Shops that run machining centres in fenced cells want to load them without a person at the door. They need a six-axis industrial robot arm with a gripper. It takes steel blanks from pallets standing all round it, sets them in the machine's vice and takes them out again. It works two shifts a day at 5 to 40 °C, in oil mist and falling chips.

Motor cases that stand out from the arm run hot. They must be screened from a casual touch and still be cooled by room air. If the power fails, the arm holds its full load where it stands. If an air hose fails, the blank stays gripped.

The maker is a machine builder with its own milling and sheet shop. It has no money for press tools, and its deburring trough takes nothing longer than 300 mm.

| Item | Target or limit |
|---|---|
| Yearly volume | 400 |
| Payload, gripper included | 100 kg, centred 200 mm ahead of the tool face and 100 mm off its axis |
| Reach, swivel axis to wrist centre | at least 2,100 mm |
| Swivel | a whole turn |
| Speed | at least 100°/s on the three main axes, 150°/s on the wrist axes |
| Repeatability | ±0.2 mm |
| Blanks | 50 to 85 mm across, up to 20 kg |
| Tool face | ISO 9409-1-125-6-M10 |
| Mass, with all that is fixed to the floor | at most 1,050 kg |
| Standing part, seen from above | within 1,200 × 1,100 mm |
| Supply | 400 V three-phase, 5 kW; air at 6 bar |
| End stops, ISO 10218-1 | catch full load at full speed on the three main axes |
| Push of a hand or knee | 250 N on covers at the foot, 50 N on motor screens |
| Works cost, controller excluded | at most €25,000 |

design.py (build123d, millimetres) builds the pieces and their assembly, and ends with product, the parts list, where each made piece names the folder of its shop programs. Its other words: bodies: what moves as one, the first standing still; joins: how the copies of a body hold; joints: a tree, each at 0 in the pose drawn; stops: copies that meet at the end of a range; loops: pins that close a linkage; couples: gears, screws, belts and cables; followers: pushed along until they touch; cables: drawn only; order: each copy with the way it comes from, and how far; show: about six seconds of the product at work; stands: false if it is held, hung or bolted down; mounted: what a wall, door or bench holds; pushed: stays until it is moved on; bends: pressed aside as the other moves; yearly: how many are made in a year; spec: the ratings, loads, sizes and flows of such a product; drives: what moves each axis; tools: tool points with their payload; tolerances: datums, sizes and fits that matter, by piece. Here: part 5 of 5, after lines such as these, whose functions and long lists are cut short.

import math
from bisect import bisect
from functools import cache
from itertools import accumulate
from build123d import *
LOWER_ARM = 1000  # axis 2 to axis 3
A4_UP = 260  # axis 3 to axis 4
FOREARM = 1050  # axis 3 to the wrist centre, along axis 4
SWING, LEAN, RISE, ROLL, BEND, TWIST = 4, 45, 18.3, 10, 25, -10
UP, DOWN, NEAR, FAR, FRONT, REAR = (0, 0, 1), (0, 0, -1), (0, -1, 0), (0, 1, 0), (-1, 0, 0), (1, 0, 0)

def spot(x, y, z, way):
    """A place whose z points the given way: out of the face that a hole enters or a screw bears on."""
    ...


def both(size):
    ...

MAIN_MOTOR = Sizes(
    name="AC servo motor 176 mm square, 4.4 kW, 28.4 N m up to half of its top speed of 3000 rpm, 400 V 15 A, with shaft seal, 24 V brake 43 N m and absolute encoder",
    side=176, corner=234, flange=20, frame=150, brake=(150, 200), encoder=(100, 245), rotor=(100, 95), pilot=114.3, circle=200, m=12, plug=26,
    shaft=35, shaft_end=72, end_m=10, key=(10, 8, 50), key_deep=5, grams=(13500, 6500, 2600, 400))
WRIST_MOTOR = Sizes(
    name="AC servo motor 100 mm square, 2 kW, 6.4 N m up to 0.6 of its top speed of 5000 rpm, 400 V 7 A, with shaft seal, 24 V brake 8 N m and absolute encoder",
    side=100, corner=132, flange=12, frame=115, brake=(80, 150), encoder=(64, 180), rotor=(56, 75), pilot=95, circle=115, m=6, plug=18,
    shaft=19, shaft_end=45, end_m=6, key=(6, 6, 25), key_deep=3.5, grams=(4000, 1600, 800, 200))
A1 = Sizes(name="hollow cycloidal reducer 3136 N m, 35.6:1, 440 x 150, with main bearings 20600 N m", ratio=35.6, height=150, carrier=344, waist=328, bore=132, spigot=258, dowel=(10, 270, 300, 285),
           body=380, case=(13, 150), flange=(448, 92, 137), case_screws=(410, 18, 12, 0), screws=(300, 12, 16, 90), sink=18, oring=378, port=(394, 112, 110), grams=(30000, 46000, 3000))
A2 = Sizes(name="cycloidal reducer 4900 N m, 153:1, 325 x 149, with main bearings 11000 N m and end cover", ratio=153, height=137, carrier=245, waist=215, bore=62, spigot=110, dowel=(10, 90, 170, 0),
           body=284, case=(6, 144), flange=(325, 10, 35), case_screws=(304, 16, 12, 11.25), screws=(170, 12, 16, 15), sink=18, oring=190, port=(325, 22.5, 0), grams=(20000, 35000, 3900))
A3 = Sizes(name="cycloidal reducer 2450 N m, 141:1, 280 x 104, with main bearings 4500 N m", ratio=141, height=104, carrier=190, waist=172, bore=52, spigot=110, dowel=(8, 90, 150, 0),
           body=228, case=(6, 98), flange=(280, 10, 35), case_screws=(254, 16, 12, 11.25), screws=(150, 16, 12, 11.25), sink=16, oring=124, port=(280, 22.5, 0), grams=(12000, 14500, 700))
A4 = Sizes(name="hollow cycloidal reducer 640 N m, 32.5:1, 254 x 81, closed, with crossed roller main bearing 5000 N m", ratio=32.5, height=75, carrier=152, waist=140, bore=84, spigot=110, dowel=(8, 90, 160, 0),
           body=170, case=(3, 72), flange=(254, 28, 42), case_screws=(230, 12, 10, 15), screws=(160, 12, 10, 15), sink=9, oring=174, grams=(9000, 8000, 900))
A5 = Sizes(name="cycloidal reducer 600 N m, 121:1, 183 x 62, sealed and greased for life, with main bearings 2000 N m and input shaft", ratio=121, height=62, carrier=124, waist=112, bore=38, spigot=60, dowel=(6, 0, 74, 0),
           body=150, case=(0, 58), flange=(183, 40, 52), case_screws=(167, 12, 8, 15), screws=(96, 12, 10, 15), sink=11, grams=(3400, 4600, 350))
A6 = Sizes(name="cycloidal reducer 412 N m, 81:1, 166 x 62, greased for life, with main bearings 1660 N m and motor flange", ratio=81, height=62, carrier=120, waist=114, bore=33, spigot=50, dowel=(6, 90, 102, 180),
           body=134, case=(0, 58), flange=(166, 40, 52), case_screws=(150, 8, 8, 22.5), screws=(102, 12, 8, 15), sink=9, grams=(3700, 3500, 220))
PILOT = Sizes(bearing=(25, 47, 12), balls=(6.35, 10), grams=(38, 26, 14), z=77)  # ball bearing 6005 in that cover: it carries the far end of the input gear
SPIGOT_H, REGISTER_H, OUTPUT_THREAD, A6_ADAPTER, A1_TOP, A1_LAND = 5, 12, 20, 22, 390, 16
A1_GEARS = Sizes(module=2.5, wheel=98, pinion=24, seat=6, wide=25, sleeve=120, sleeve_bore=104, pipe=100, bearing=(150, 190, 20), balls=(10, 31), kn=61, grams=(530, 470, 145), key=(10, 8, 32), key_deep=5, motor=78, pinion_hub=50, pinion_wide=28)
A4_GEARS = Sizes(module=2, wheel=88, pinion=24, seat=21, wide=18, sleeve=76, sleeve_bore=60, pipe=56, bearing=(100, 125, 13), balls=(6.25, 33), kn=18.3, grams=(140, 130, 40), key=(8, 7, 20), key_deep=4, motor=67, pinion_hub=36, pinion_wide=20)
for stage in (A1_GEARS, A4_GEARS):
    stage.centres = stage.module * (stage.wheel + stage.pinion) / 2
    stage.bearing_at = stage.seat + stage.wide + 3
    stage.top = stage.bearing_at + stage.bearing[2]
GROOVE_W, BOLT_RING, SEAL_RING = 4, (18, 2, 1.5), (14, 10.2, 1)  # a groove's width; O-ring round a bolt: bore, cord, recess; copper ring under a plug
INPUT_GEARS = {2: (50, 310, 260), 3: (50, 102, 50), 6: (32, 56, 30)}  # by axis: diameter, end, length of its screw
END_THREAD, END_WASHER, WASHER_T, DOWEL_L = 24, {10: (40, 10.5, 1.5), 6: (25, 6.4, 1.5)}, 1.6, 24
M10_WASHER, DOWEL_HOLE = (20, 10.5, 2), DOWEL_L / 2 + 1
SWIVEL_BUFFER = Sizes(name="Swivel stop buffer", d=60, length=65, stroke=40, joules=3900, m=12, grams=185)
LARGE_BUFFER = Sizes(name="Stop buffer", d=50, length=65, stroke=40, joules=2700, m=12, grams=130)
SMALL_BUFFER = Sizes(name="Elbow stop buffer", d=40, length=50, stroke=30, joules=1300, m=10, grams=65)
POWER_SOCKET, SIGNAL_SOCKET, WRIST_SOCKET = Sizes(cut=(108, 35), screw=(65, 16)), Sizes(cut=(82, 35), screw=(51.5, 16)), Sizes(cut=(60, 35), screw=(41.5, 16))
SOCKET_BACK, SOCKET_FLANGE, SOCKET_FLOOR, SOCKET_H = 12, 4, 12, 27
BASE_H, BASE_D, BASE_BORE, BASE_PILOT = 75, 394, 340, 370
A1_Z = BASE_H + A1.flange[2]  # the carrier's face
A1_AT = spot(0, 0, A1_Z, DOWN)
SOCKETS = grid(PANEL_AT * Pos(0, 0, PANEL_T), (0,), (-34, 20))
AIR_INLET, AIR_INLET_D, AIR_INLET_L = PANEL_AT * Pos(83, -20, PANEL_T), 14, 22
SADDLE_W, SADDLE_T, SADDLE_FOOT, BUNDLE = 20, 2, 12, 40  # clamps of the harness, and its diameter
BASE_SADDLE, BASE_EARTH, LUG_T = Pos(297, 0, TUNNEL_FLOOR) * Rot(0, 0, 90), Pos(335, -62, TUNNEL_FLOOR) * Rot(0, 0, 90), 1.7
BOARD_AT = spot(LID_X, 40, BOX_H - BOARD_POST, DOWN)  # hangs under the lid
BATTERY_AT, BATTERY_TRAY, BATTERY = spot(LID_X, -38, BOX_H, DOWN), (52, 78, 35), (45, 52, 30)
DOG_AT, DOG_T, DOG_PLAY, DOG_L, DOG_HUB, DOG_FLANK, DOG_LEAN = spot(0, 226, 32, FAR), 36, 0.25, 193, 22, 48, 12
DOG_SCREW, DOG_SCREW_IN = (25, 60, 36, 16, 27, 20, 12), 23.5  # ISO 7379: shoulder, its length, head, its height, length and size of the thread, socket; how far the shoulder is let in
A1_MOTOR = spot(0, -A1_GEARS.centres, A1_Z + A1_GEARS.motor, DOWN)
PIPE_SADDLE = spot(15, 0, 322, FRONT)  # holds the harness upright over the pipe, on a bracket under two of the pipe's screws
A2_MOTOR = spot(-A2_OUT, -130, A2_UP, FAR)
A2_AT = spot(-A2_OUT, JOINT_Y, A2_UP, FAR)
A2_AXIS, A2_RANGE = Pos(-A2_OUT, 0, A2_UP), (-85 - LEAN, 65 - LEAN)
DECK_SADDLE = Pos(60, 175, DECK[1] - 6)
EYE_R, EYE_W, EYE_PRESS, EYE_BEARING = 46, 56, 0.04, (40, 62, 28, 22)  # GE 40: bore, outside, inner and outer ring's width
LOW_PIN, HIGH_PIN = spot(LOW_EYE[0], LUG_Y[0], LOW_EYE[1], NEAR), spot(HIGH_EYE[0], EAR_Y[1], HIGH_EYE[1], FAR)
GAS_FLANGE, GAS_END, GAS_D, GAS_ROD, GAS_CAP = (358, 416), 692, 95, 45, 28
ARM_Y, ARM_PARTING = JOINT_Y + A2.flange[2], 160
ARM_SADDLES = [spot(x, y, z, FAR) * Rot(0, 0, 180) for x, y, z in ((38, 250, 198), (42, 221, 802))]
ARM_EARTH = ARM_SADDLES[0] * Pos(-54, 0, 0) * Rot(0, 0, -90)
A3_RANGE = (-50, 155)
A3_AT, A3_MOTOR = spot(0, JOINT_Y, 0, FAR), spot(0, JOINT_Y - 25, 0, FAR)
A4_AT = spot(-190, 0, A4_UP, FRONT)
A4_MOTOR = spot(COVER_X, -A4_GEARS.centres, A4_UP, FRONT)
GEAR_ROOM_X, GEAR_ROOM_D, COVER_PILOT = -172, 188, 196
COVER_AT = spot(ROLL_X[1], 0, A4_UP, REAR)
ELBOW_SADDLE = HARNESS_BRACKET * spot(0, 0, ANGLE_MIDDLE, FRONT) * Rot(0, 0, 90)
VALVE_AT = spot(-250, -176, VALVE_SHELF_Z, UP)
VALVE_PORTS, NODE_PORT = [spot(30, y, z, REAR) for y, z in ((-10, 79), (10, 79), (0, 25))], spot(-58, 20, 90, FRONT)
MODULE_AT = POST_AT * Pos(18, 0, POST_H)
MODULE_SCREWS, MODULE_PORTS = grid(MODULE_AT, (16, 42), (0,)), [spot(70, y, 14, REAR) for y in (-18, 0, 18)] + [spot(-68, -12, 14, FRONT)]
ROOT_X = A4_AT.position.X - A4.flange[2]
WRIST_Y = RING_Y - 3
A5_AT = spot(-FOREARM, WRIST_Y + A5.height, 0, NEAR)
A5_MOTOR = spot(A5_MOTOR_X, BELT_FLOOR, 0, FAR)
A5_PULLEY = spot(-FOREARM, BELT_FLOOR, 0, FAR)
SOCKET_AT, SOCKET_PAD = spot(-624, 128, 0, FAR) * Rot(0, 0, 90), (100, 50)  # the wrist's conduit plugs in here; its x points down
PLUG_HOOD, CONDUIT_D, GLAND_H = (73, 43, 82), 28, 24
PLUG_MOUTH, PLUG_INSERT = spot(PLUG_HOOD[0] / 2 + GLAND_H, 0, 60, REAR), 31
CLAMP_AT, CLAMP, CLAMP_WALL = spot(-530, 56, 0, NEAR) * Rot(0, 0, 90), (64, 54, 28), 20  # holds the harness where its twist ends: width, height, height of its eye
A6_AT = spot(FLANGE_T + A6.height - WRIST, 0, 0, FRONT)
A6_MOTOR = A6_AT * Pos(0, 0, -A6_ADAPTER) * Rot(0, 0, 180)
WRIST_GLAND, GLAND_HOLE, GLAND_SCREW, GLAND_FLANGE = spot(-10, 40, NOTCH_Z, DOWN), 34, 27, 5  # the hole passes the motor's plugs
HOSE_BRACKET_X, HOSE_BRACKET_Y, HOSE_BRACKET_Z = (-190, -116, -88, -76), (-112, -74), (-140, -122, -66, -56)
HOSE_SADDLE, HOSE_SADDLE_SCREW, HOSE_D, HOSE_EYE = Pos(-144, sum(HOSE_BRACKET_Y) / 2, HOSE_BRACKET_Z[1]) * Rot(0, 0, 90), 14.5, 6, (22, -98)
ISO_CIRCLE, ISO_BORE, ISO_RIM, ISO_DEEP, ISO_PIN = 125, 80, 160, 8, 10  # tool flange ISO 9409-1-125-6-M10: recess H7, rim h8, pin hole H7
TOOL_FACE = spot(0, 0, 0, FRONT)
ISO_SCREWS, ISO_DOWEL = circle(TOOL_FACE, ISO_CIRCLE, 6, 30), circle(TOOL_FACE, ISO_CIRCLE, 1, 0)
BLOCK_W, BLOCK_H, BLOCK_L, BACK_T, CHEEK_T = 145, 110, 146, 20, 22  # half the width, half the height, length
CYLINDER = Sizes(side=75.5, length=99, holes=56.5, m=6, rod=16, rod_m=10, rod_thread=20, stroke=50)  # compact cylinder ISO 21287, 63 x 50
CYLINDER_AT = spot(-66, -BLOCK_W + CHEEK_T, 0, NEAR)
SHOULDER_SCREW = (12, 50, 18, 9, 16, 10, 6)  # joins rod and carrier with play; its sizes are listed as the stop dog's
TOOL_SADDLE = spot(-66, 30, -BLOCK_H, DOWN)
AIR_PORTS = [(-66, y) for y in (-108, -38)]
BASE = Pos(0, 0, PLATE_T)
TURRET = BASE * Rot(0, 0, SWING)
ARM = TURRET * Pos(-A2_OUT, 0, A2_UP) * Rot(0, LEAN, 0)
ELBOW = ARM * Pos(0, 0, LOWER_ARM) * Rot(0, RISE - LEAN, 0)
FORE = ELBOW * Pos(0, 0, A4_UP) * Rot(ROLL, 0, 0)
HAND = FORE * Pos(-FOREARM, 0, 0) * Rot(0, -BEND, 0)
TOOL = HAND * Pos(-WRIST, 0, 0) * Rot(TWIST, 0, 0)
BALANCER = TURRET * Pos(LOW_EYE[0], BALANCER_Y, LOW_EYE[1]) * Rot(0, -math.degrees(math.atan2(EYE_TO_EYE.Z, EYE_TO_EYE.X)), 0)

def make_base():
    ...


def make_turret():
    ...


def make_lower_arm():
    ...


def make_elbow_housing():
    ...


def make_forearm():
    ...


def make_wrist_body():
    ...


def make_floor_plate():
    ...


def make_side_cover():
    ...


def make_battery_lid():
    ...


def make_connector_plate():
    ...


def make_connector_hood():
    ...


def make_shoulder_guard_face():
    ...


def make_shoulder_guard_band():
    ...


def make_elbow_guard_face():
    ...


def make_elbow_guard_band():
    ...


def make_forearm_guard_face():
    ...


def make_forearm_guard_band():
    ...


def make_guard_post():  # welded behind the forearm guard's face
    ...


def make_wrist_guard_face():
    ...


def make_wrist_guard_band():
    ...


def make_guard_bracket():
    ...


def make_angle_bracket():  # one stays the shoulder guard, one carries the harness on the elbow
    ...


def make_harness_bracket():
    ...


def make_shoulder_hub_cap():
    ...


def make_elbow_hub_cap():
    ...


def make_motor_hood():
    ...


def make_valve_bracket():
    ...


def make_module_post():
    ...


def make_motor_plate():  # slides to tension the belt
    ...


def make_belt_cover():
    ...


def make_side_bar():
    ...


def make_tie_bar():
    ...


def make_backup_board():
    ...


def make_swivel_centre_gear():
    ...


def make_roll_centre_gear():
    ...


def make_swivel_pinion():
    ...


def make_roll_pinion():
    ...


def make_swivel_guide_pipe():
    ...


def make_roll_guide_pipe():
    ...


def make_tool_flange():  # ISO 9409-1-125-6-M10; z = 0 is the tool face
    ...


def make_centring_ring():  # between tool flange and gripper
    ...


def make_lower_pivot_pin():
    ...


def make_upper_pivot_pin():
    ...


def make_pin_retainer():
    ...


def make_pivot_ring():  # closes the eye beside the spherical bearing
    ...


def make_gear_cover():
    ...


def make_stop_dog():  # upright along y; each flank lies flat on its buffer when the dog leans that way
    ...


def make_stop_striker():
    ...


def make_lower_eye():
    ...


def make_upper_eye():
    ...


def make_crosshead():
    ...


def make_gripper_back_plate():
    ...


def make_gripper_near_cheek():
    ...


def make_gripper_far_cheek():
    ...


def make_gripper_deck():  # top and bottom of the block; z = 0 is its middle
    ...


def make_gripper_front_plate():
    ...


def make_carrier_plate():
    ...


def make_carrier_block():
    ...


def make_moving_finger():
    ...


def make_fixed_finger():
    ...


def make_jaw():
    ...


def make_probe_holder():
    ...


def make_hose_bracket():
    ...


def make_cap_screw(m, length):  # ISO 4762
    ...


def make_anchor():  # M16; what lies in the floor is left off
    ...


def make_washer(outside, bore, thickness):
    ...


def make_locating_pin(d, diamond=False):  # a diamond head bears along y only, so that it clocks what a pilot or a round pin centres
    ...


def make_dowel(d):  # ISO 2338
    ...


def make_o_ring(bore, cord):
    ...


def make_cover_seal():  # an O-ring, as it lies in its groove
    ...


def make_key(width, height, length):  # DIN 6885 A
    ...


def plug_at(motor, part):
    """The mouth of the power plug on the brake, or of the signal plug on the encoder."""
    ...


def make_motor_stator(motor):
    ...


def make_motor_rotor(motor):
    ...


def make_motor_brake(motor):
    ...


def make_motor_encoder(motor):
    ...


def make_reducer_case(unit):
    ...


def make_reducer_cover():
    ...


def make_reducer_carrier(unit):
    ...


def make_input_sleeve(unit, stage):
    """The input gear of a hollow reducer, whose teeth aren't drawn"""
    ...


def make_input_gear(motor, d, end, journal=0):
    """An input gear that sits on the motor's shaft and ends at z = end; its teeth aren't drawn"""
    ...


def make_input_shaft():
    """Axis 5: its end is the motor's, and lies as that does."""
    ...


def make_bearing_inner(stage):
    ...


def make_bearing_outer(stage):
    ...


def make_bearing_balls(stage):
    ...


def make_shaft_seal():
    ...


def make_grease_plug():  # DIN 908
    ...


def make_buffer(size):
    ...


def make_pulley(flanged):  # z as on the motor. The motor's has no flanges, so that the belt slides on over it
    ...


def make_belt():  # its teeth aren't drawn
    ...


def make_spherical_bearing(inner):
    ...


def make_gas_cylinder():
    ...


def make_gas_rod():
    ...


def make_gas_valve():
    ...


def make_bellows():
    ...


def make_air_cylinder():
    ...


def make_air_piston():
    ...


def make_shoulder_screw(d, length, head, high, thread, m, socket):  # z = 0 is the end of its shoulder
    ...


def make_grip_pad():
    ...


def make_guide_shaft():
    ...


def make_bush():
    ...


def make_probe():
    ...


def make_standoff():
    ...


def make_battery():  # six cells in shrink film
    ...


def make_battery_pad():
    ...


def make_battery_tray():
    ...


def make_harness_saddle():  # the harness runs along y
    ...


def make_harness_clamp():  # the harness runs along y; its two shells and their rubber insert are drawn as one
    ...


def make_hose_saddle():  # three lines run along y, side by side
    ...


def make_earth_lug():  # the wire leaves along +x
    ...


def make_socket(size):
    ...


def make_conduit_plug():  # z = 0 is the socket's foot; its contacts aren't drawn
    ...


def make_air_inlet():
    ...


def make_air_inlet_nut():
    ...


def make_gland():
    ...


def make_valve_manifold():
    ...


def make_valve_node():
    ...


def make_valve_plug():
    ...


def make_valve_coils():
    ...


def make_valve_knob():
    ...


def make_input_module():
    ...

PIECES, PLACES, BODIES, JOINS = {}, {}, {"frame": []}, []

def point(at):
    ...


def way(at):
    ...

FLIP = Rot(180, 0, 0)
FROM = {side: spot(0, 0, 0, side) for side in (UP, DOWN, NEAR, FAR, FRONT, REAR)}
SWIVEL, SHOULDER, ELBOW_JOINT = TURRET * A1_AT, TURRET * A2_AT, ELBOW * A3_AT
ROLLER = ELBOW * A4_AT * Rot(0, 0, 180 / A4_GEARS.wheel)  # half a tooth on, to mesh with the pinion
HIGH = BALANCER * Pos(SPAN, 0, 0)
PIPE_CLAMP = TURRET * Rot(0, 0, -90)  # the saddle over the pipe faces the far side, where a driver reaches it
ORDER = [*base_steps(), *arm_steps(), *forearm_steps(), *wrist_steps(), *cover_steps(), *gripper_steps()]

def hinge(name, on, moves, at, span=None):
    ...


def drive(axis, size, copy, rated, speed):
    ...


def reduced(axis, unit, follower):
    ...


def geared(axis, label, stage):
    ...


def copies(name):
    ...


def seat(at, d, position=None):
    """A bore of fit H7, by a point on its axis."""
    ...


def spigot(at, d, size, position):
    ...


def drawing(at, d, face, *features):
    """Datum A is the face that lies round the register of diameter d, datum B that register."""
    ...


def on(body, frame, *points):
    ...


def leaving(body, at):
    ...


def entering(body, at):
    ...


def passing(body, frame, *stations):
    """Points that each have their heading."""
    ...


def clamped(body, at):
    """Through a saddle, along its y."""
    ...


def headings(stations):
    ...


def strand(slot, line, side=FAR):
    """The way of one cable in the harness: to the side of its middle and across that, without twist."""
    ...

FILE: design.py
def cable(d, finish, stations):
    return {"d": d, "finish": finish, "through": [[body, [round(v, 1) for v in p], [round(v, 3) for v in heading]] for (body, p, _), heading in zip(stations, headings(stations))]}


def contact(k, u, v):
    return BASE * SOCKETS[k] * Pos(u, v, -SOCKET_BACK) * FLIP


def plug(motor, body, at, power):
    return entering(body, at * plug_at(motor, motor.brake if power else motor.encoder))


# the middle line of the harness, leg by leg. It twists in the two pipes, with a clamp at both ends of each
TO_TURRET = (clamped("frame", BASE * BASE_SADDLE) + passing("frame", BASE, ((50, 0, 32), FRONT), ((8, 0, 50), (-1, 0, 1)), ((-10, 0, 92), UP)) + passing("turret", TURRET, ((-3, 2, 200), UP)) + clamped("turret", PIPE_CLAMP * PIPE_SADDLE * Rot(0, 0, 180)))
TO_ARM = (passing("turret", TURRET, ((1, 16, 370), (0.26, 0.66, 0.7)), ((22, 62, 384), (0.39, 0.89, -0.22)), ((40, 100, 348), (0.16, 0.33, -0.93)), ((52, 124, 304), (0.22, 0.65, -0.72))) + clamped("turret", TURRET * DECK_SADDLE)
          + on("turret", TURRET, (42, 252, 292), (-30, 304, 298), (-150, 314, 304), (-262, 314, 340), (-298, 310, 425)) + on("lower arm", ARM, (14, 302, 0), (34, 284, 110)))
TO_ELBOW = (clamped("lower arm", ARM * ARM_SADDLES[0]) + passing("lower arm", ARM, ((38, 228, 286), (0, -0.65, 0.75)), ((38, 184, 375), UP), ((41, 177, 620), UP), ((42, 209, 712), (0, 0.6, 0.8)))
            + clamped("lower arm", ARM * ARM_SADDLES[1]) + on("lower arm", ARM, (34, 262, 905), (10, 274, 1000)) + on("elbow", ELBOW, (-20, 276, 140), (-52, 254, 268), (-64, 184, 338)) + clamped("elbow", ELBOW * ELBOW_SADDLE))
TO_FOREARM = (passing("elbow", ELBOW, ((-62, 18, 338), (0.1, -0.75, -0.65)), ((-60, 0, 300), (-0.1, 0, -1)), ((-76, 0, 271), (-0.75, 0, -0.65)), ((-112, 0, A4_UP), FRONT))
              + passing("forearm", FORE, ((-275, 0, 0), FRONT)) + passing("forearm", FORE * CLAMP_AT, *[((0, y, CLAMP[2]), FAR) for y in both(SADDLE_W / 2)]))
TO_SOCKET = passing("forearm", FORE, ((-570, 28, 0), FRONT), ((-608, 44, 0), (-1, 1, 0)), ((-624, 82, 0), FAR)) + entering("forearm", FORE * SOCKET_AT * Pos(0, 0, -SOCKET_BACK) * FLIP)
HARNESS = TO_TURRET + TO_ARM + TO_ELBOW + TO_FOREARM + TO_SOCKET
LOOP = (leaving("forearm", FORE * SOCKET_AT * PLUG_MOUTH) + on("forearm", FORE, (-632, 188, -197), (-662, 196, -318), (-728, 196, -392), (-820, 174, -392), (-906, 126, -316), (-964, 78, -216))
        + entering("wrist", HAND * WRIST_GLAND * Pos(0, 0, GLAND_H)))
TO_WRIST = passing("forearm", FORE * SOCKET_AT, ((0, 0, PLUG_INSERT), UP), ((8.5, 0, 51.5), (1, 0, 1)), ((29, 0, PLUG_MOUTH.position.Z), REAR)) + LOOP
AT_TURRET, AT_ARM, AT_ELBOW, AT_FOREARM = accumulate(map(len, (TO_TURRET, TO_ARM, TO_ELBOW, TO_FOREARM)))
CORE, EARTH_SLOT = [(-5, -2.9), (-6, 3.6), (7.2, 0.1)], (-8.4, -7)  # places in the bundle: air and bus up to the elbow, the gripper's lines beyond it
BRANCHES = [  # motor, body, place, where it leaves the harness, its power and signal cable's place in the bundle, their ways on
    (MAIN_MOTOR, "turret", TURRET * A1_MOTOR, AT_TURRET, (-14.1, -0.9), (-12.2, -11.4), on("turret", TURRET, (8, -18, 364), (46, -30, 378), (88, -56, 352), (102, -104, 340), (99, -146, 385)),
     on("turret", TURRET, (4, -16, 372), (48, -26, 392), (86, -50, 366), (98, -94, 356), (98, -124, 395))),
    (MAIN_MOTOR, "turret", TURRET * A2_MOTOR, AT_TURRET, (9.6, -10.4), (2.9, 16.4), on("turret", TURRET, (-30, -10, 400), (-68, -60, 500), (-92, -150, 525), (-134, -228, 525)), on("turret", TURRET, (-40, 4, 410), (-62, -56, 520), (-90, -150, 550), (-136, -240, 551))),
    (MAIN_MOTOR, "elbow", ELBOW * A3_MOTOR, AT_ELBOW, (-2.5, -12.8), (14.7, 4.8), on("elbow", ELBOW, (-52, -5, 362), (0, -37, 356), (80, -38, 300), (122, -36, 190), (132, -8, 100), (124, 2, 42), (101, -36, 2)),
     on("elbow", ELBOW, (-56, -5, 374), (4, -38, 370), (92, -41.5, 308), (134, -41, 190), (138, -22, 112), (126, 6, 56), (100, -40, 27))),
    (WRIST_MOTOR, "elbow", ELBOW * A4_MOTOR, AT_ELBOW, (9.3, 11.1), (-4.2, 14.9), on("elbow", ELBOW, (-48, 8, 352), (-14, -22, 335), (8, -26, 292)), on("elbow", ELBOW, (-52, 2, 360), (4, -27, 344), (39, -33, 295))),
    (WRIST_MOTOR, "forearm", FORE * A5_MOTOR, AT_FOREARM, (-10.7, 9.8), (15.3, -2.5), on("forearm", FORE, (-600, 26, 18), (-676, 42, 10)), on("forearm", FORE, (-600, 42, -18), (-672, 44, -22), (-700, 20, -26), (-702, -20, -14))),
]
SHEATH, HOSE, BUS, EARTH = "black rubber", "#27405e plastic", "#8fb83a plastic", "#b5c42a plastic"
ISLAND, MODULE = ELBOW * VALVE_AT, ELBOW * MODULE_AT
WRIST_LEADS = [  # axis 6: diameter, place in the bundle, way on in the wrist
    (9, (1.6, 5.5), passing("wrist", HAND, ((-5, 43, -70), UP), ((25, 45, -40), REAR)) + on("wrist", HAND, (80, 32, -34), (106, -10, -20), (104, -62, -4), (70, -90, 0)) + plug(WRIST_MOTOR, "wrist", HAND * A6_MOTOR, True)),
    (7, (1.7, -3.9), passing("wrist", HAND, ((-4, 35, -72), UP), ((21, 35, -48), REAR)) + on("wrist", HAND, (82, 20, -46), (108, -24, -30), (98, -72, -10)) + plug(WRIST_MOTOR, "wrist", HAND * A6_MOTOR, False)),
]
# The gripper's three lines form one retractile coil, 1000 long when pulled out. It lies ahead of the forearm's ring and of the guard, and winds round the nose's collar,
# inside the hose bracket, as axis 6 turns; a whole turn takes 760 of it
COIL_AT, COIL_R, COIL_TURNS, COIL_BOW = (-175, -112), 18, 9, 240


def coil(start):
    """Its near end bows up to the hose bracket."""
    lead, stations = 3 * HOSE_D / (2 * math.pi), []
    for k in range(4 * COIL_TURNS + 1):
        t = k * math.pi / 2
        y = start + lead * t
        stations.append(((COIL_AT[0] - COIL_R * math.sin(t), y, COIL_AT[1] + min(y, 0) ** 2 / (2 * COIL_BOW) - COIL_R * math.cos(t)), (-COIL_R * math.cos(t), lead, COIL_R * math.sin(t))))
    return passing("wrist", HAND, *stations)


def tool_line(k, d, finish, start, end):
    """From the elbow through axis 4 to the forearm's socket; on through the conduit and the wrist, along the hose bracket and through the coil to the gripper."""
    lane = HOSE_D * (k - 1)
    x, y = WRIST_GLAND.position.X - 6 + lane, HOSE_SADDLE.position.Y - lane
    inside = passing("wrist", HAND, ((x + 2 - lane / 3, 41 + lane, -76), UP), ((x, 20, -53), NEAR), ((x, -30, -55), NEAR), ((x - 16, y + 20, -74), (-0.55, -0.6, -0.55)), ((HOSE_BRACKET_X[3] + 2, y, HOSE_EYE[1]), FRONT), ((HOSE_BRACKET_X[2], y, HOSE_EYE[1]), FRONT))
    held = lambda body, at, side: passing(body, at, *[((side * lane, along, HOSE_D / 2), FAR) for along in both(6)])
    under = passing("flange", TOOL, ((-10, 90 - lane, -116), FRONT), ((-36, 90 - lane, -116), FRONT), ((-66 + lane, 60, -114), NEAR))
    return [cable(d, finish, start + strand(CORE[k], HARNESS)[AT_ELBOW + 3 :]),
            cable(d, SHEATH, strand(CORE[k], TO_WRIST, UP) + inside + held("wrist", HAND * HOSE_SADDLE, -1) + coil(y) + under + held("flange", TOOL * TOOL_SADDLE, 1) + end)]


def tool_hose(k):
    (x, y), lane = AIR_PORTS[k], 7 * k
    start = leaving("elbow", ISLAND * VALVE_PORTS[k] * Pos(0, 0, 22)) + on("elbow", ELBOW, (-160, -166 + 2 * lane, 434), (-100, -130 + lane, 410), (-30, -92 + lane, 412), (33, -64 + lane, 410), (77 - lane, -46, 378), (66 - lane, -33, 322), (10, -32, 300 + lane), (-62, -20, 274 + lane))
    aside = passing("flange", TOOL, ((x - 14, -38, -118), NEAR)) * (k == 0) + passing("flange", TOOL, ((x + 3 * k, y + 20, -118), NEAR))
    return tool_line(k + 1, HOSE_D, HOSE, start, aside + entering("flange", TOOL * spot(x, y, 12 - BLOCK_H, DOWN)) + entering("flange", TOOL * spot(x, y, -CYLINDER.side / 2 - 18, DOWN)))


def sensor_line():
    x, y = AIR_PORTS[1]
    start = leaving("elbow", MODULE * MODULE_PORTS[0] * Pos(0, 0, 16)) + on("elbow", ELBOW, (-28, -46, 470), (-10, -42, 420), (-22, -34, 350), (-56, -24, 290))
    return tool_line(0, 4.5, BUS, start, passing("flange", TOOL, ((x - 6, y + 18, -126), NEAR)) + entering("flange", TOOL * spot(x - 6, y, 2 - BLOCK_H, DOWN)) + entering("flange", TOOL * spot(x - 16, y - 8, -CYLINDER.side / 2, DOWN)))


def earth_wire(start, body, lug):
    return cable(3.8, EARTH, start + entering(body, lug * spot(13, 0, 2.75, REAR)))


# Electrics. The controller stands in a cabinet of its own and is left out; it has the fuses, and its two stop channels cut the amplifiers and drop the brakes.
# 400 V, from six amplifiers, on 18 of the power socket's 40 A contacts: motors 1 to 3 (15 A, 40 A peak, 4 x 2.5 mm2) and 4 to 6 (7 A, 20 A peak, 4 x 1.5 mm2), one cable each.
# Earth, from the power socket's frame and its last two 40 A contacts: a core in each motor's cable for the link that carries that motor, and a wire of 4 mm2 each to the base and the lower arm.
# 24 V 8 A, from the brake outputs, on 12 of the power socket's 10 A contacts: a pair in each motor's cable, 1.2 A for brakes 1 to 3 and 0.5 A for 4 to 6, 5.1 A in all.
# 5 V 1 A and serial data, from the amplifiers, at the signal socket: one screened cable to each encoder.
# 3.6 V, under 1 mA, from the battery through the backup board's fuse and diode to the signal socket, and on in each encoder's cable.
# 24 V 1 A from two more of those contacts, and fieldbus from the signal socket, a cable each: to the input module, from there to the gripper's sensors and to the valve island's node, which switches the coils.
# What goes on to the wrist and the gripper is parted at the forearm's socket: motor 6 on 40 A contacts; its brake, its encoder and the sensors on 10 A contacts; two hoses.
CABLES = [
    *[cable((12 if motor is MAIN_MOTOR else 9) if power else 7, SHEATH, leaving("frame", contact(not power, 2 * slot[0], 0.6 * slot[1])) + strand(slot, HARNESS)[:leaves] + onward + plug(motor, body, at, power))
      for motor, body, at, leaves, *rest in BRANCHES for power, slot, onward in ((True, rest[0], rest[2]), (False, rest[1], rest[3]))],
    *[cable(d, SHEATH, way) for d, slot, onward in WRIST_LEADS for way in (leaving("frame", contact(d < 9, 2 * slot[0], 0.6 * slot[1])) + strand(slot, HARNESS), strand(slot, TO_WRIST, UP) + onward)],
    cable(CONDUIT_D, SHEATH, LOOP),
    earth_wire(leaving("frame", contact(0, -32, -12)) + on("frame", BASE, (345, -24, 26), (336, -32, 15)), "frame", BASE * BASE_EARTH),
    earth_wire(leaving("frame", contact(0, -32, -6)) + strand(EARTH_SLOT, HARNESS)[:AT_ARM] + on("lower arm", ARM, (84, 268, 130)), "lower arm", ARM * ARM_EARTH),
    *[cable(2, colour, leaving("frame", BASE * BATTERY_AT * spot(x, -BATTERY[1] / 2, 24, NEAR)) + entering("frame", BASE * BOARD_AT * Pos(x, 24, 9))) for x, colour in ((-1.25, "red plastic"), (1.25, "black plastic"))],
    cable(5, SHEATH, leaving("frame", BASE * BOARD_AT * Pos(0, -22, 12)) + entering("frame", contact(1, 34, 8))),
    cable(6, HOSE, leaving("frame", BASE * AIR_INLET * Pos(0, 0, -AIR_INLET_L) * FLIP) + passing("frame", BASE, ((333, 57, 56), (0, -1, -0.3)), ((330, 20, 37), (-0.2, -1, -0.45))) + strand(CORE[0], HARNESS)[:AT_ELBOW]
          + on("elbow", ELBOW, (-58, 10, 366), (-30, -42, 392), (-52, -96, 402), (-110, -142, 396), (-160, -170, 391)) + entering("elbow", ISLAND * VALVE_PORTS[2] * Pos(0, 0, 22))),
    *[cable(6, BUS, leaving("frame", contact(k, 12 * k - 12, 12 - 22 * k)) + strand(CORE[k + 1], HARNESS)[:AT_ELBOW] + on("elbow", ELBOW, (-54, 22 - 10 * k, 372), (-14, -6 - 14 * k, 425), (-30, -13 - 17 * k, 480)) + entering("elbow", MODULE * MODULE_PORTS[2 - k] * Pos(0, 0, 16))) for k in range(2)],
    *[cable(4, "white plastic", leaving("elbow", ISLAND * spot(-44 + 10 * k, y, 144, UP)) + on("elbow", ISLAND, (-14, y, 178 - 8 * k)) + entering("elbow", ISLAND * spot(10, y, 148, UP))) for k, y in enumerate((-16, 0))],
    cable(6, BUS, leaving("elbow", MODULE * MODULE_PORTS[3] * Pos(0, 0, 16)) + on("elbow", ELBOW, (-300, -55, 470), (-345, -95, 432), (-364, -135, 440)) + entering("elbow", ISLAND * NODE_PORT * Pos(0, 0, 18))),
    *tool_hose(0),
    *tool_hose(1),
    *sensor_line(),
]

if __name__ == "__main__":
    assembly = Compound(children=[
        *[place * make_reducer_case(A1) for place in PLACES["Axis 1 reducer case"]],  # Axis 1 reducer case
        *[place * make_reducer_carrier(A1) for place in PLACES["Axis 1 reducer carrier"]],  # Axis 1 reducer carrier
        *[place * make_input_sleeve(A1, A1_GEARS) for place in PLACES["Axis 1 reducer input"]],  # Axis 1 reducer input

        *[place * make_turret() for place in PLACES["Turret"]],  # Turret
        *[place * make_stop_striker() for place in PLACES["Stop striker"]],  # Stop striker
        *[place * make_base() for place in PLACES["Base"]],  # Base
        *[place * make_washer(*SEAL_RING) for place in PLACES["Sealing ring"]],  # Sealing ring
        *[place * make_grease_plug() for place in PLACES["Grease plug"]],  # Grease plug
        *[place * make_bearing_outer(A1_GEARS) for place in PLACES["Swivel bearing outer ring"]],  # Swivel bearing outer ring
        *[place * make_bearing_inner(A1_GEARS) for place in PLACES["Swivel bearing inner ring"]],  # Swivel bearing inner ring
        *[place * make_bearing_balls(A1_GEARS) for place in PLACES["Swivel bearing balls"]],  # Swivel bearing balls
        *[place * make_swivel_centre_gear() for place in PLACES["Swivel centre gear"]],  # Swivel centre gear
        *[place * make_floor_plate() for place in PLACES["Floor plate"]],  # Floor plate
        *[place * make_washer(50, 17, 3) for place in PLACES["Anchor washer"]],  # Anchor washer
        *[place * make_anchor() for place in PLACES["Floor anchor"]],  # Floor anchor
        *[place * make_stop_dog() for place in PLACES["Stop dog"]],  # Stop dog
        *[place * make_shoulder_screw(*DOG_SCREW) for place in PLACES["Dog screw"]],  # Dog screw
        *[place * make_buffer(SWIVEL_BUFFER) for place in PLACES["Swivel stop buffer"]],  # Swivel stop buffer
        *[place * make_buffer(LARGE_BUFFER) for place in PLACES["Stop buffer"]],  # Stop buffer
        *[place * make_swivel_guide_pipe() for place in PLACES["Swivel guide pipe"]],  # Swivel guide pipe
        *[place * make_harness_bracket() for place in PLACES["Harness bracket"]],  # Harness bracket
        *[place * make_motor_stator(MAIN_MOTOR) for place in PLACES["Main motor stator"]],  # Main motor stator
        *[place * make_motor_rotor(MAIN_MOTOR) for place in PLACES["Main motor rotor"]],  # Main motor rotor
        *[place * make_motor_brake(MAIN_MOTOR) for place in PLACES["Main motor brake"]],  # Main motor brake
        *[place * make_motor_encoder(MAIN_MOTOR) for place in PLACES["Main motor encoder"]],  # Main motor encoder
        *[place * make_swivel_pinion() for place in PLACES["Swivel pinion"]],  # Swivel pinion
        *[place * make_lower_arm() for place in PLACES["Lower arm"]],  # Lower arm
        *[place * make_reducer_case(A2) for place in PLACES["Axis 2 reducer case"]],  # Axis 2 reducer case
        *[place * make_reducer_carrier(A2) for place in PLACES["Axis 2 reducer carrier"]],  # Axis 2 reducer carrier
        *[place * make_reducer_case(A3) for place in PLACES["Axis 3 reducer case"]],  # Axis 3 reducer case
        *[place * make_reducer_carrier(A3) for place in PLACES["Axis 3 reducer carrier"]],  # Axis 3 reducer carrier
        *[place * make_elbow_housing() for place in PLACES["Elbow housing"]],  # Elbow housing
        *[place * make_shaft_seal() for place in PLACES["Input seal"]],  # Input seal
        *[place * make_gas_cylinder() for place in PLACES["Gas spring cylinder"]],  # Gas spring cylinder
        *[place * make_gas_rod() for place in PLACES["Gas spring rod"]],  # Gas spring rod
        *[place * make_gas_valve() for place in PLACES["Gas spring valve"]],  # Gas spring valve
        *[place * make_lower_eye() for place in PLACES["Lower eye"]],  # Lower eye
        *[place * make_upper_eye() for place in PLACES["Upper eye"]],  # Upper eye
        *[place * make_bellows() for place in PLACES["Rod bellows"]],  # Rod bellows
        *[place * make_crosshead() for place in PLACES["Crosshead"]],  # Crosshead
        *[place * make_side_bar() for place in PLACES["Side bar"]],  # Side bar
        *[place * make_spherical_bearing(inner=False) for place in PLACES["Pivot bearing outer ring"]],  # Pivot bearing outer ring
        *[place * make_spherical_bearing(inner=True) for place in PLACES["Pivot bearing inner ring"]],  # Pivot bearing inner ring
        *[place * make_pivot_ring() for place in PLACES["Pivot ring"]],  # Pivot ring
        *[place * make_tie_bar() for place in PLACES["Tie bar"]],  # Tie bar
        *[place * make_lower_pivot_pin() for place in PLACES["Lower pivot pin"]],  # Lower pivot pin
        *[place * make_pin_retainer() for place in PLACES["Pin retainer"]],  # Pin retainer
        *[place * make_cap_screw(10, INPUT_GEARS[2][2]) for place in PLACES["Shaft bolt"]],  # Shaft bolt
        *[place * make_input_gear(MAIN_MOTOR, *INPUT_GEARS[2][:2], PILOT.bearing[0]) for place in PLACES["Axis 2 reducer input"]],  # Axis 2 reducer input
        *[place * make_reducer_cover() for place in PLACES["Axis 2 reducer cover"]],  # Axis 2 reducer cover
        *[place * make_bearing_outer(PILOT) for place in PLACES["Pilot bearing outer ring"]],  # Pilot bearing outer ring
        *[place * make_bearing_inner(PILOT) for place in PLACES["Pilot bearing inner ring"]],  # Pilot bearing inner ring
        *[place * make_bearing_balls(PILOT) for place in PLACES["Pilot bearing balls"]],  # Pilot bearing balls
        *[place * make_shoulder_hub_cap() for place in PLACES["Shoulder hub cap"]],  # Shoulder hub cap
        *[place * make_upper_pivot_pin() for place in PLACES["Upper pivot pin"]],  # Upper pivot pin
        *[place * make_buffer(SMALL_BUFFER) for place in PLACES["Elbow stop buffer"]],  # Elbow stop buffer
        *[place * make_input_gear(MAIN_MOTOR, *INPUT_GEARS[3][:2]) for place in PLACES["Axis 3 reducer input"]],  # Axis 3 reducer input
        *[place * make_elbow_hub_cap() for place in PLACES["Elbow hub cap"]],  # Elbow hub cap
        *[place * make_motor_stator(WRIST_MOTOR) for place in PLACES["Wrist motor stator"]],  # Wrist motor stator
        *[place * make_motor_rotor(WRIST_MOTOR) for place in PLACES["Wrist motor rotor"]],  # Wrist motor rotor
        *[place * make_motor_brake(WRIST_MOTOR) for place in PLACES["Wrist motor brake"]],  # Wrist motor brake
        *[place * make_motor_encoder(WRIST_MOTOR) for place in PLACES["Wrist motor encoder"]],  # Wrist motor encoder
        *[place * make_roll_pinion() for place in PLACES["Roll pinion"]],  # Roll pinion
        *[place * make_reducer_case(A4) for place in PLACES["Axis 4 reducer case"]],  # Axis 4 reducer case
        *[place * make_reducer_carrier(A4) for place in PLACES["Axis 4 reducer carrier"]],  # Axis 4 reducer carrier
        *[place * make_input_sleeve(A4, A4_GEARS) for place in PLACES["Axis 4 reducer input"]],  # Axis 4 reducer input
        *[place * make_motor_plate() for place in PLACES["Motor plate"]],  # Motor plate
        *[place * make_pulley(False) for place in PLACES["Motor pulley"]],  # Motor pulley
        *[place * make_reducer_case(A5) for place in PLACES["Axis 5 reducer case"]],  # Axis 5 reducer case
        *[place * make_reducer_carrier(A5) for place in PLACES["Axis 5 reducer carrier"]],  # Axis 5 reducer carrier
        *[place * make_input_shaft() for place in PLACES["Axis 5 reducer input"]],  # Axis 5 reducer input
        *[place * make_cover_seal() for place in PLACES["Cover seal"]],  # Cover seal
        *[place * make_gear_cover() for place in PLACES["Gear cover"]],  # Gear cover
        *[place * make_forearm() for place in PLACES["Forearm"]],  # Forearm
        *[place * make_bearing_outer(A4_GEARS) for place in PLACES["Roll bearing outer ring"]],  # Roll bearing outer ring
        *[place * make_bearing_inner(A4_GEARS) for place in PLACES["Roll bearing inner ring"]],  # Roll bearing inner ring
        *[place * make_bearing_balls(A4_GEARS) for place in PLACES["Roll bearing balls"]],  # Roll bearing balls
        *[place * make_roll_centre_gear() for place in PLACES["Roll centre gear"]],  # Roll centre gear
        *[place * make_roll_guide_pipe() for place in PLACES["Roll guide pipe"]],  # Roll guide pipe
        *[place * make_harness_clamp() for place in PLACES["Harness clamp"]],  # Harness clamp
        *[place * make_pulley(True) for place in PLACES["Belt pulley"]],  # Belt pulley
        *[place * make_belt() for place in PLACES["Timing belt"]],  # Timing belt
        *[place * make_reducer_case(A6) for place in PLACES["Axis 6 reducer case"]],  # Axis 6 reducer case
        *[place * make_reducer_carrier(A6) for place in PLACES["Axis 6 reducer carrier"]],  # Axis 6 reducer carrier
        *[place * make_input_gear(WRIST_MOTOR, *INPUT_GEARS[6][:2]) for place in PLACES["Axis 6 reducer input"]],  # Axis 6 reducer input
        *[place * make_wrist_body() for place in PLACES["Wrist body"]],  # Wrist body
        *[place * make_tool_flange() for place in PLACES["Tool flange"]],  # Tool flange
        *[place * make_socket(WRIST_SOCKET) for place in PLACES["Wrist socket"]],  # Wrist socket
        *[place * make_conduit_plug() for place in PLACES["Conduit plug"]],  # Conduit plug
        *[place * make_gland() for place in PLACES["Conduit gland"]],  # Conduit gland
        *[place * make_battery_lid() for place in PLACES["Battery lid"]],  # Battery lid
        *[place * make_standoff() for place in PLACES["Board standoff"]],  # Board standoff
        *[place * make_backup_board() for place in PLACES["Backup board"]],  # Backup board
        *[place * make_battery() for place in PLACES["Encoder battery"]],  # Encoder battery
        *[place * make_battery_pad() for place in PLACES["Battery pad"]],  # Battery pad
        *[place * make_battery_tray() for place in PLACES["Battery tray"]],  # Battery tray
        *[place * make_connector_plate() for place in PLACES["Connector plate"]],  # Connector plate
        *[place * make_socket(POWER_SOCKET) for place in PLACES["Power socket"]],  # Power socket
        *[place * make_socket(SIGNAL_SOCKET) for place in PLACES["Signal socket"]],  # Signal socket
        *[place * make_air_inlet() for place in PLACES["Air inlet"]],  # Air inlet
        *[place * make_air_inlet_nut() for place in PLACES["Air inlet nut"]],  # Air inlet nut
        *[place * make_valve_bracket() for place in PLACES["Valve bracket"]],  # Valve bracket
        *[place * make_valve_manifold() for place in PLACES["Valve manifold"]],  # Valve manifold
        *[place * make_valve_node() for place in PLACES["Valve bus node"]],  # Valve bus node
        *[place * make_valve_plug() for place in PLACES["Valve terminal box"]],  # Valve terminal box
        *[place * make_valve_coils() for place in PLACES["Valve coils"]],  # Valve coils
        *[place * make_valve_knob() for place in PLACES["Valve regulator knob"]],  # Valve regulator knob
        *[place * make_harness_saddle() for place in PLACES["Harness saddle"]],  # Harness saddle
        *[place * make_earth_lug() for place in PLACES["Earth lug"]],  # Earth lug
        *[place * make_angle_bracket() for place in PLACES["Angle bracket"]],  # Angle bracket
        *[place * make_connector_hood() for place in PLACES["Connector hood"]],  # Connector hood
        *[place * make_side_cover() for place in PLACES["Side cover"]],  # Side cover
        *[place * make_guard_bracket() for place in PLACES["Guard bracket"]],  # Guard bracket
        *[place * make_shoulder_guard_face() for place in PLACES["Shoulder guard face"]],  # Shoulder guard face
        *[place * make_shoulder_guard_band() for place in PLACES["Shoulder guard band"]],  # Shoulder guard band
        *[place * make_elbow_guard_face() for place in PLACES["Elbow guard face"]],  # Elbow guard face
        *[place * make_elbow_guard_band() for place in PLACES["Elbow guard band"]],  # Elbow guard band
        *[place * make_forearm_guard_face() for place in PLACES["Forearm guard face"]],  # Forearm guard face
        *[place * make_forearm_guard_band() for place in PLACES["Forearm guard band"]],  # Forearm guard band
        *[place * make_guard_post() for place in PLACES["Guard post"]],  # Guard post
        *[place * make_belt_cover() for place in PLACES["Belt cover"]],  # Belt cover
        *[place * make_wrist_guard_face() for place in PLACES["Wrist guard face"]],  # Wrist guard face
        *[place * make_wrist_guard_band() for place in PLACES["Wrist guard band"]],  # Wrist guard band
        *[place * make_motor_hood() for place in PLACES["Motor hood"]],  # Motor hood
        *[place * make_module_post() for place in PLACES["Module post"]],  # Module post
        *[place * make_input_module() for place in PLACES["Input module"]],  # Input module
        *[place * make_air_cylinder() for place in PLACES["Gripper cylinder"]],  # Gripper cylinder
        *[place * make_air_piston() for place in PLACES["Gripper piston"]],  # Gripper piston
        *[place * make_fixed_finger() for place in PLACES["Fixed finger"]],  # Fixed finger
        *[place * make_grip_pad() for place in PLACES["Grip pad"]],  # Grip pad
        *[place * make_gripper_front_plate() for place in PLACES["Gripper front plate"]],  # Gripper front plate
        *[place * make_gripper_near_cheek() for place in PLACES["Gripper near cheek"]],  # Gripper near cheek
        *[place * make_bush() for place in PLACES["Guide bush"]],  # Guide bush
        *[place * make_gripper_far_cheek() for place in PLACES["Gripper far cheek"]],  # Gripper far cheek
        *[place * make_gripper_deck() for place in PLACES["Gripper deck"]],  # Gripper deck
        *[place * make_probe() for place in PLACES["Touch probe"]],  # Touch probe
        *[place * make_probe_holder() for place in PLACES["Probe holder"]],  # Probe holder
        *[place * make_guide_shaft() for place in PLACES["Guide shaft"]],  # Guide shaft
        *[place * make_jaw() for place in PLACES["Jaw"]],  # Jaw
        *[place * make_moving_finger() for place in PLACES["Moving finger"]],  # Moving finger
        *[place * make_carrier_plate() for place in PLACES["Carrier plate"]],  # Carrier plate
        *[place * make_carrier_block() for place in PLACES["Carrier block"]],  # Carrier block
        *[place * make_shoulder_screw(*SHOULDER_SCREW) for place in PLACES["Shoulder screw"]],  # Shoulder screw
        *[place * make_gripper_back_plate() for place in PLACES["Gripper back plate"]],  # Gripper back plate
        *[place * make_centring_ring() for place in PLACES["Centring ring"]],  # Centring ring
        *[place * make_hose_bracket() for place in PLACES["Hose bracket"]],  # Hose bracket
        *[place * make_hose_saddle() for place in PLACES["Hose saddle"]],  # Hose saddle
        *[place * make_cap_screw(3, 6) for place in PLACES["Cap screw M3x6"]],  # Cap screw M3x6
        *[place * make_cap_screw(3, 8) for place in PLACES["Cap screw M3x8"]],  # Cap screw M3x8
        *[place * make_cap_screw(4, 6) for place in PLACES["Cap screw M4x6 with thread lock"]],  # Cap screw M4x6 with thread lock
        *[place * make_cap_screw(4, 10) for place in PLACES["Cap screw M4x10"]],  # Cap screw M4x10
        *[place * make_cap_screw(4, 10) for place in PLACES["Cap screw M4x10 with thread lock"]],  # Cap screw M4x10 with thread lock
        *[place * make_cap_screw(4, 12) for place in PLACES["Cap screw M4x12"]],  # Cap screw M4x12
        *[place * make_cap_screw(4, 12) for place in PLACES["Cap screw M4x12 with thread lock"]],  # Cap screw M4x12 with thread lock
        *[place * make_cap_screw(5, 10) for place in PLACES["Cap screw M5x10 with thread lock"]],  # Cap screw M5x10 with thread lock
        *[place * make_cap_screw(5, 12) for place in PLACES["Cap screw M5x12"]],  # Cap screw M5x12
        *[place * make_cap_screw(5, 12) for place in PLACES["Cap screw M5x12 black"]],  # Cap screw M5x12 black
        *[place * make_cap_screw(5, 12) for place in PLACES["Cap screw M5x12 with thread lock"]],  # Cap screw M5x12 with thread lock
        *[place * make_cap_screw(5, 16) for place in PLACES["Cap screw M5x16 with thread lock"]],  # Cap screw M5x16 with thread lock
        *[place * make_cap_screw(5, 20) for place in PLACES["Cap screw M5x20 with thread lock"]],  # Cap screw M5x20 with thread lock
        *[place * make_cap_screw(6, 8) for place in PLACES["Cap screw M6x8 with thread lock"]],  # Cap screw M6x8 with thread lock
        *[place * make_cap_screw(6, 10) for place in PLACES["Cap screw M6x10"]],  # Cap screw M6x10
        *[place * make_cap_screw(6, 10) for place in PLACES["Cap screw M6x10 with thread lock"]],  # Cap screw M6x10 with thread lock
        *[place * make_cap_screw(6, 12) for place in PLACES["Cap screw M6x12 with thread lock"]],  # Cap screw M6x12 with thread lock
        *[place * make_cap_screw(6, 16) for place in PLACES["Cap screw M6x16 with thread lock"]],  # Cap screw M6x16 with thread lock
        *[place * make_cap_screw(6, 20) for place in PLACES["Cap screw M6x20 with thread lock"]],  # Cap screw M6x20 with thread lock
        *[place * make_cap_screw(6, 25) for place in PLACES["Cap screw M6x25 with thread lock"]],  # Cap screw M6x25 with thread lock
        *[place * make_cap_screw(6, 30) for place in PLACES["Cap screw M6x30 with thread lock"]],  # Cap screw M6x30 with thread lock
        *[place * make_cap_screw(6, 110) for place in PLACES["Cap screw M6x110 with thread lock"]],  # Cap screw M6x110 with thread lock
        *[place * make_cap_screw(8, 20) for place in PLACES["Cap screw M8x20 with thread lock"]],  # Cap screw M8x20 with thread lock
        *[place * make_cap_screw(8, 30) for place in PLACES["Cap screw M8x30 with thread lock"]],  # Cap screw M8x30 with thread lock
        *[place * make_cap_screw(10, 20) for place in PLACES["Cap screw M10x20 with thread lock"]],  # Cap screw M10x20 with thread lock
        *[place * make_cap_screw(10, 25) for place in PLACES["Cap screw M10x25 with thread lock"]],  # Cap screw M10x25 with thread lock
        *[place * make_cap_screw(10, 30) for place in PLACES["Cap screw M10x30 with thread lock"]],  # Cap screw M10x30 with thread lock
        *[place * make_cap_screw(10, 35) for place in PLACES["Cap screw M10x35 with thread lock"]],  # Cap screw M10x35 with thread lock
        *[place * make_cap_screw(10, 50) for place in PLACES["Cap screw M10x50 with thread lock"]],  # Cap screw M10x50 with thread lock
        *[place * make_cap_screw(12, 40) for place in PLACES["Cap screw M12x40 with thread lock"]],  # Cap screw M12x40 with thread lock
        *[place * make_cap_screw(12, 45) for place in PLACES["Cap screw M12x45 black with thread lock"]],  # Cap screw M12x45 black with thread lock
        *[place * make_cap_screw(12, 45) for place in PLACES["Cap screw M12x45 with thread lock"]],  # Cap screw M12x45 with thread lock
        *[place * make_cap_screw(12, 50) for place in PLACES["Cap screw M12x50 with thread lock"]],  # Cap screw M12x50 with thread lock
        *[place * make_cap_screw(12, 110) for place in PLACES["Cap screw M12x110 with thread lock"]],  # Cap screw M12x110 with thread lock
        *[place * make_cap_screw(16, 150) for place in PLACES["Cap screw M16x150 with thread lock"]],  # Cap screw M16x150 with thread lock
        *[place * make_cap_screw(16, 160) for place in PLACES["Cap screw M16x160 with thread lock"]],  # Cap screw M16x160 with thread lock
        *[place * make_cap_screw(20, 50) for place in PLACES["Cap screw M20x50 with thread lock"]],  # Cap screw M20x50 with thread lock
        *[place * make_dowel(8) for place in PLACES["Dowel 8"]],  # Dowel 8
        *[place * make_locating_pin(6, True) for place in PLACES["Diamond pin 6"]],  # Diamond pin 6
        *[place * make_locating_pin(6) for place in PLACES["Round pin 6"]],  # Round pin 6
        *[place * make_locating_pin(8, True) for place in PLACES["Diamond pin 8"]],  # Diamond pin 8
        *[place * make_locating_pin(8) for place in PLACES["Round pin 8"]],  # Round pin 8
        *[place * make_locating_pin(10, True) for place in PLACES["Diamond pin 10"]],  # Diamond pin 10
        *[place * make_locating_pin(10) for place in PLACES["Round pin 10"]],  # Round pin 10
        *[place * make_washer(*END_WASHER[6]) for place in PLACES["End washer M6"]],  # End washer M6
        *[place * make_washer(*END_WASHER[10]) for place in PLACES["End washer M10"]],  # End washer M10
        *[place * make_key(6, 6, 25) for place in PLACES["Key 6x6x25"]],  # Key 6x6x25
        *[place * make_key(8, 7, 20) for place in PLACES["Key 8x7x20"]],  # Key 8x7x20
        *[place * make_key(10, 8, 32) for place in PLACES["Key 10x8x32"]],  # Key 10x8x32
        *[place * make_key(10, 8, 50) for place in PLACES["Key 10x8x50"]],  # Key 10x8x50
        *[place * make_o_ring(18, 2) for place in PLACES["O-ring 18x2"]],  # O-ring 18x2
        *[place * make_o_ring(51, 3) for place in PLACES["O-ring 51x3"]],  # O-ring 51x3
        *[place * make_o_ring(89, 3) for place in PLACES["O-ring 89x3"]],  # O-ring 89x3
        *[place * make_o_ring(95, 3) for place in PLACES["O-ring 95x3"]],  # O-ring 95x3
        *[place * make_o_ring(108, 3) for place in PLACES["O-ring 108x3"]],  # O-ring 108x3
        *[place * make_o_ring(124, 3) for place in PLACES["O-ring 124x3"]],  # O-ring 124x3
        *[place * make_o_ring(174, 3) for place in PLACES["O-ring 174x3"]],  # O-ring 174x3
        *[place * make_o_ring(190, 3) for place in PLACES["O-ring 190x3"]],  # O-ring 190x3
        *[place * make_o_ring(245, 3) for place in PLACES["O-ring 245x3"]],  # O-ring 245x3
        *[place * make_o_ring(378, 3) for place in PLACES["O-ring 378x3"]],  # O-ring 378x3
        *[place * make_washer(12, 6.4, WASHER_T) for place in PLACES["Washer M6"]],  # Washer M6
        *[place * make_washer(*M10_WASHER) for place in PLACES["Washer M10"]],  # Washer M10
    ])

product = {
    "name": "Six-axis industrial robot arm, 100 kg, with gripper",
    "yearly": 400,
    "pieces": PIECES,
    "bodies": BODIES,
    "joins": JOINS,
    # Axis 5 has its 125 degrees with a slim tool. This gripper's wide box clears the forearm to 112 at any turn of axis 6, so its tool data hold axis 5 to 110
    "joints": [
        hinge("axis 1", "frame", "turret", TURRET * Pos(0, 0, A1_Z), (-180 - SWING, 180 - SWING)),
        hinge("axis 2", "turret", "lower arm", SHOULDER, A2_RANGE),
        hinge("axis 3", "lower arm", "elbow", ELBOW_JOINT, A3_RANGE),
        hinge("axis 4", "elbow", "forearm", ELBOW * A4_AT * FLIP, (-210 - ROLL, 210 - ROLL)),
        hinge("axis 5", "forearm", "wrist", FORE * spot(-FOREARM, 0, 0, NEAR), (-125 - BEND, 125 - BEND)),
        hinge("axis 6", "wrist", "flange", TOOL * FROM[REAR], (-360 - TWIST, 360 - TWIST)),
        {**hinge("jaw", "flange", "jaw", TOOL * CYLINDER_AT * FLIP, (0, CYLINDER.stroke)), "type": "slide"},
        hinge("centre gear 1", "turret", "centre gear 1", SWIVEL),
        hinge("rotor 1", "turret", "rotor 1", TURRET * A1_MOTOR),
        hinge("rotor 2", "turret", "rotor 2", TURRET * A2_MOTOR),
        hinge("rotor 3", "elbow", "rotor 3", ELBOW * A3_MOTOR),
        hinge("centre gear 4", "elbow", "centre gear 4", ROLLER),
        hinge("rotor 4", "elbow", "rotor 4", ELBOW * A4_MOTOR),
        hinge("input 5", "forearm", "input 5", FORE * A5_PULLEY),
        hinge("rotor 5", "forearm", "rotor 5", FORE * A5_MOTOR),
        hinge("rotor 6", "wrist", "rotor 6", HAND * A6_MOTOR),
        hinge("stop dog", "frame", "stop dog", BASE * DOG_AT, (0, 2 * DOG_LEAN)),
        hinge("balancer swing", "turret", "balancer", BALANCER * FROM[FAR]),
        {**hinge("balancer stroke", "balancer", "balancer yoke", BALANCER * spot(GAS_FLANGE[0], 0, 0, REAR)), "type": "slide"},
    ],
    "stops": [{"joint": "stop dog", "at": 2 * DOG_LEAN * k, "between": ["Stop dog-1", f"Swivel stop buffer-{k + 1}"]} for k in range(2)],
    "followers": [{"joint": "stop dog", "between": ["Stop dog-1", "Stop striker-1"], "pushed": True}],
    "loops": [{"between": ["balancer yoke", "lower arm"], "at": point(HIGH), "axis": way(HIGH * FROM[FAR])}],
    "couples": [
        reduced(1, A1, "centre gear 1"), geared(1, "Swivel", A1_GEARS),
        reduced(2, A2, "rotor 2"),
        reduced(3, A3, "rotor 3"),
        reduced(4, A4, "centre gear 4"), geared(4, "Roll", A4_GEARS),
        reduced(5, A5, "input 5"), {"follows": "rotor 5", "drive": "input 5", "between": ["Motor pulley-1", "Belt pulley-1"], "belt": "Timing belt-1"},
        reduced(6, A6, "rotor 6"),
    ],
    "bends": [["Rod bellows-1", "Gas spring cylinder-1"]],
    "drives": [  # rated: the lesser of what motor and reducer give; peak: what the reducer bears in starting and stopping
        drive(1, "Main", 1, 3100, 120), drive(2, "Main", 2, 3450, 115), drive(3, "Main", 3, 2450, 125),
        drive(4, "Wrist", 1, 600, 185), drive(5, "Wrist", 2, 600, 175), drive(6, "Wrist", 3, 410, 265),
        {"joint": "jaw", "by": ["Gripper cylinder-1", "Gripper piston-1"], "rated": 1700, "peak": 1750, "speed": 100},
    ],
    "tools": [{"on": "Tool flange-1", "at": point(TOOL), "payload_kg": 100}],
    "tolerances": {
        "Base": drawing(spot(0, 0, BASE_H, UP), BASE_PILOT, BASE_D - 10),
        "Turret": drawing(A1_AT, A1.spigot, 400, seat(A1_AT * Pos(0, 0, -A1_GEARS.bearing_at), A1_GEARS.bearing[1], 0.07), seat(A1_MOTOR * FLIP, MAIN_MOTOR.pilot, 0.1), seat(A2_AT, A2.spigot, 0.05), seat(A2_MOTOR * FLIP, MAIN_MOTOR.pilot, 0.05)),  # the last two are ground in one holding
        "Lower arm": drawing(spot(0, ARM_Y, 0, NEAR), A2.body, 300, seat(spot(0, ARM_Y, LOWER_ARM, NEAR), A3.body, 0.2), seat(HIGH_PIN, EYE_BEARING[0], 0.2)),
        "Elbow housing": drawing(A3_AT, A3.spigot, 190, seat(A3_MOTOR * FLIP, MAIN_MOTOR.pilot, 0.05), seat(A4_AT, A4.spigot, 0.05), seat(COVER_AT, COVER_PILOT, 0.05)),
        "Gear cover": drawing(COVER_AT * FLIP, A4_GEARS.bearing[1], 180, seat(A4_MOTOR * FLIP, WRIST_MOTOR.pilot, 0.06), spigot(COVER_AT * FLIP * Pos(0, 0, SPIGOT_H), COVER_PILOT, "h6", 0.03)),
        "Forearm": drawing(spot(ROOT_X, 0, 0, REAR), A4.body, 200, seat(A5_AT * Pos(0, 0, A5.flange[1]), A5.body, 0.2)),
        "Wrist body": drawing(spot(0, WRIST_Y, 0, FAR), A5.spigot, 116, seat(A6_AT * Pos(0, 0, A6.flange[1]), A6.body, 0.1)),
        "Tool flange": drawing(Pos(), ISO_BORE, 146, spigot(Pos(), ISO_RIM, "h8", 0.03), seat(TOOL_FACE.inverse() * ISO_DOWEL[0], ISO_PIN, 0.1)),
    },
    "cables": CABLES,
    "order": ORDER,
    "show": [
        {"move": {"axis 1": 80, "axis 2": -30, "axis 4": -10, "axis 6": 100}, "seconds": 1.5},
        {"move": {"axis 2": -80, "axis 3": 25, "axis 5": 30}, "seconds": 1.2},
        {"move": {"jaw": CYLINDER.stroke}, "seconds": 0.5},
        {"move": {"axis 2": -35, "axis 3": 15, "axis 4": 60, "axis 5": -40}, "seconds": 1},
        {"move": {"axis 1": 0, "axis 2": 0, "axis 3": 0, "axis 4": 0, "axis 5": 0, "axis 6": 0}, "seconds": 1.5},
        {"move": {"jaw": 0}, "seconds": 0.5},
    ],
    "stands": False,
    "mounted": ["Floor plate-1", *copies("Floor anchor")],
    "spec": {"grams": 915000, "volts": 400, "watts": 5000, "mates": [["Tool flange-1", f"PCD {ISO_CIRCLE}"]], "loads": [{"joint": "jaw", "newtons": 1750}]},
}
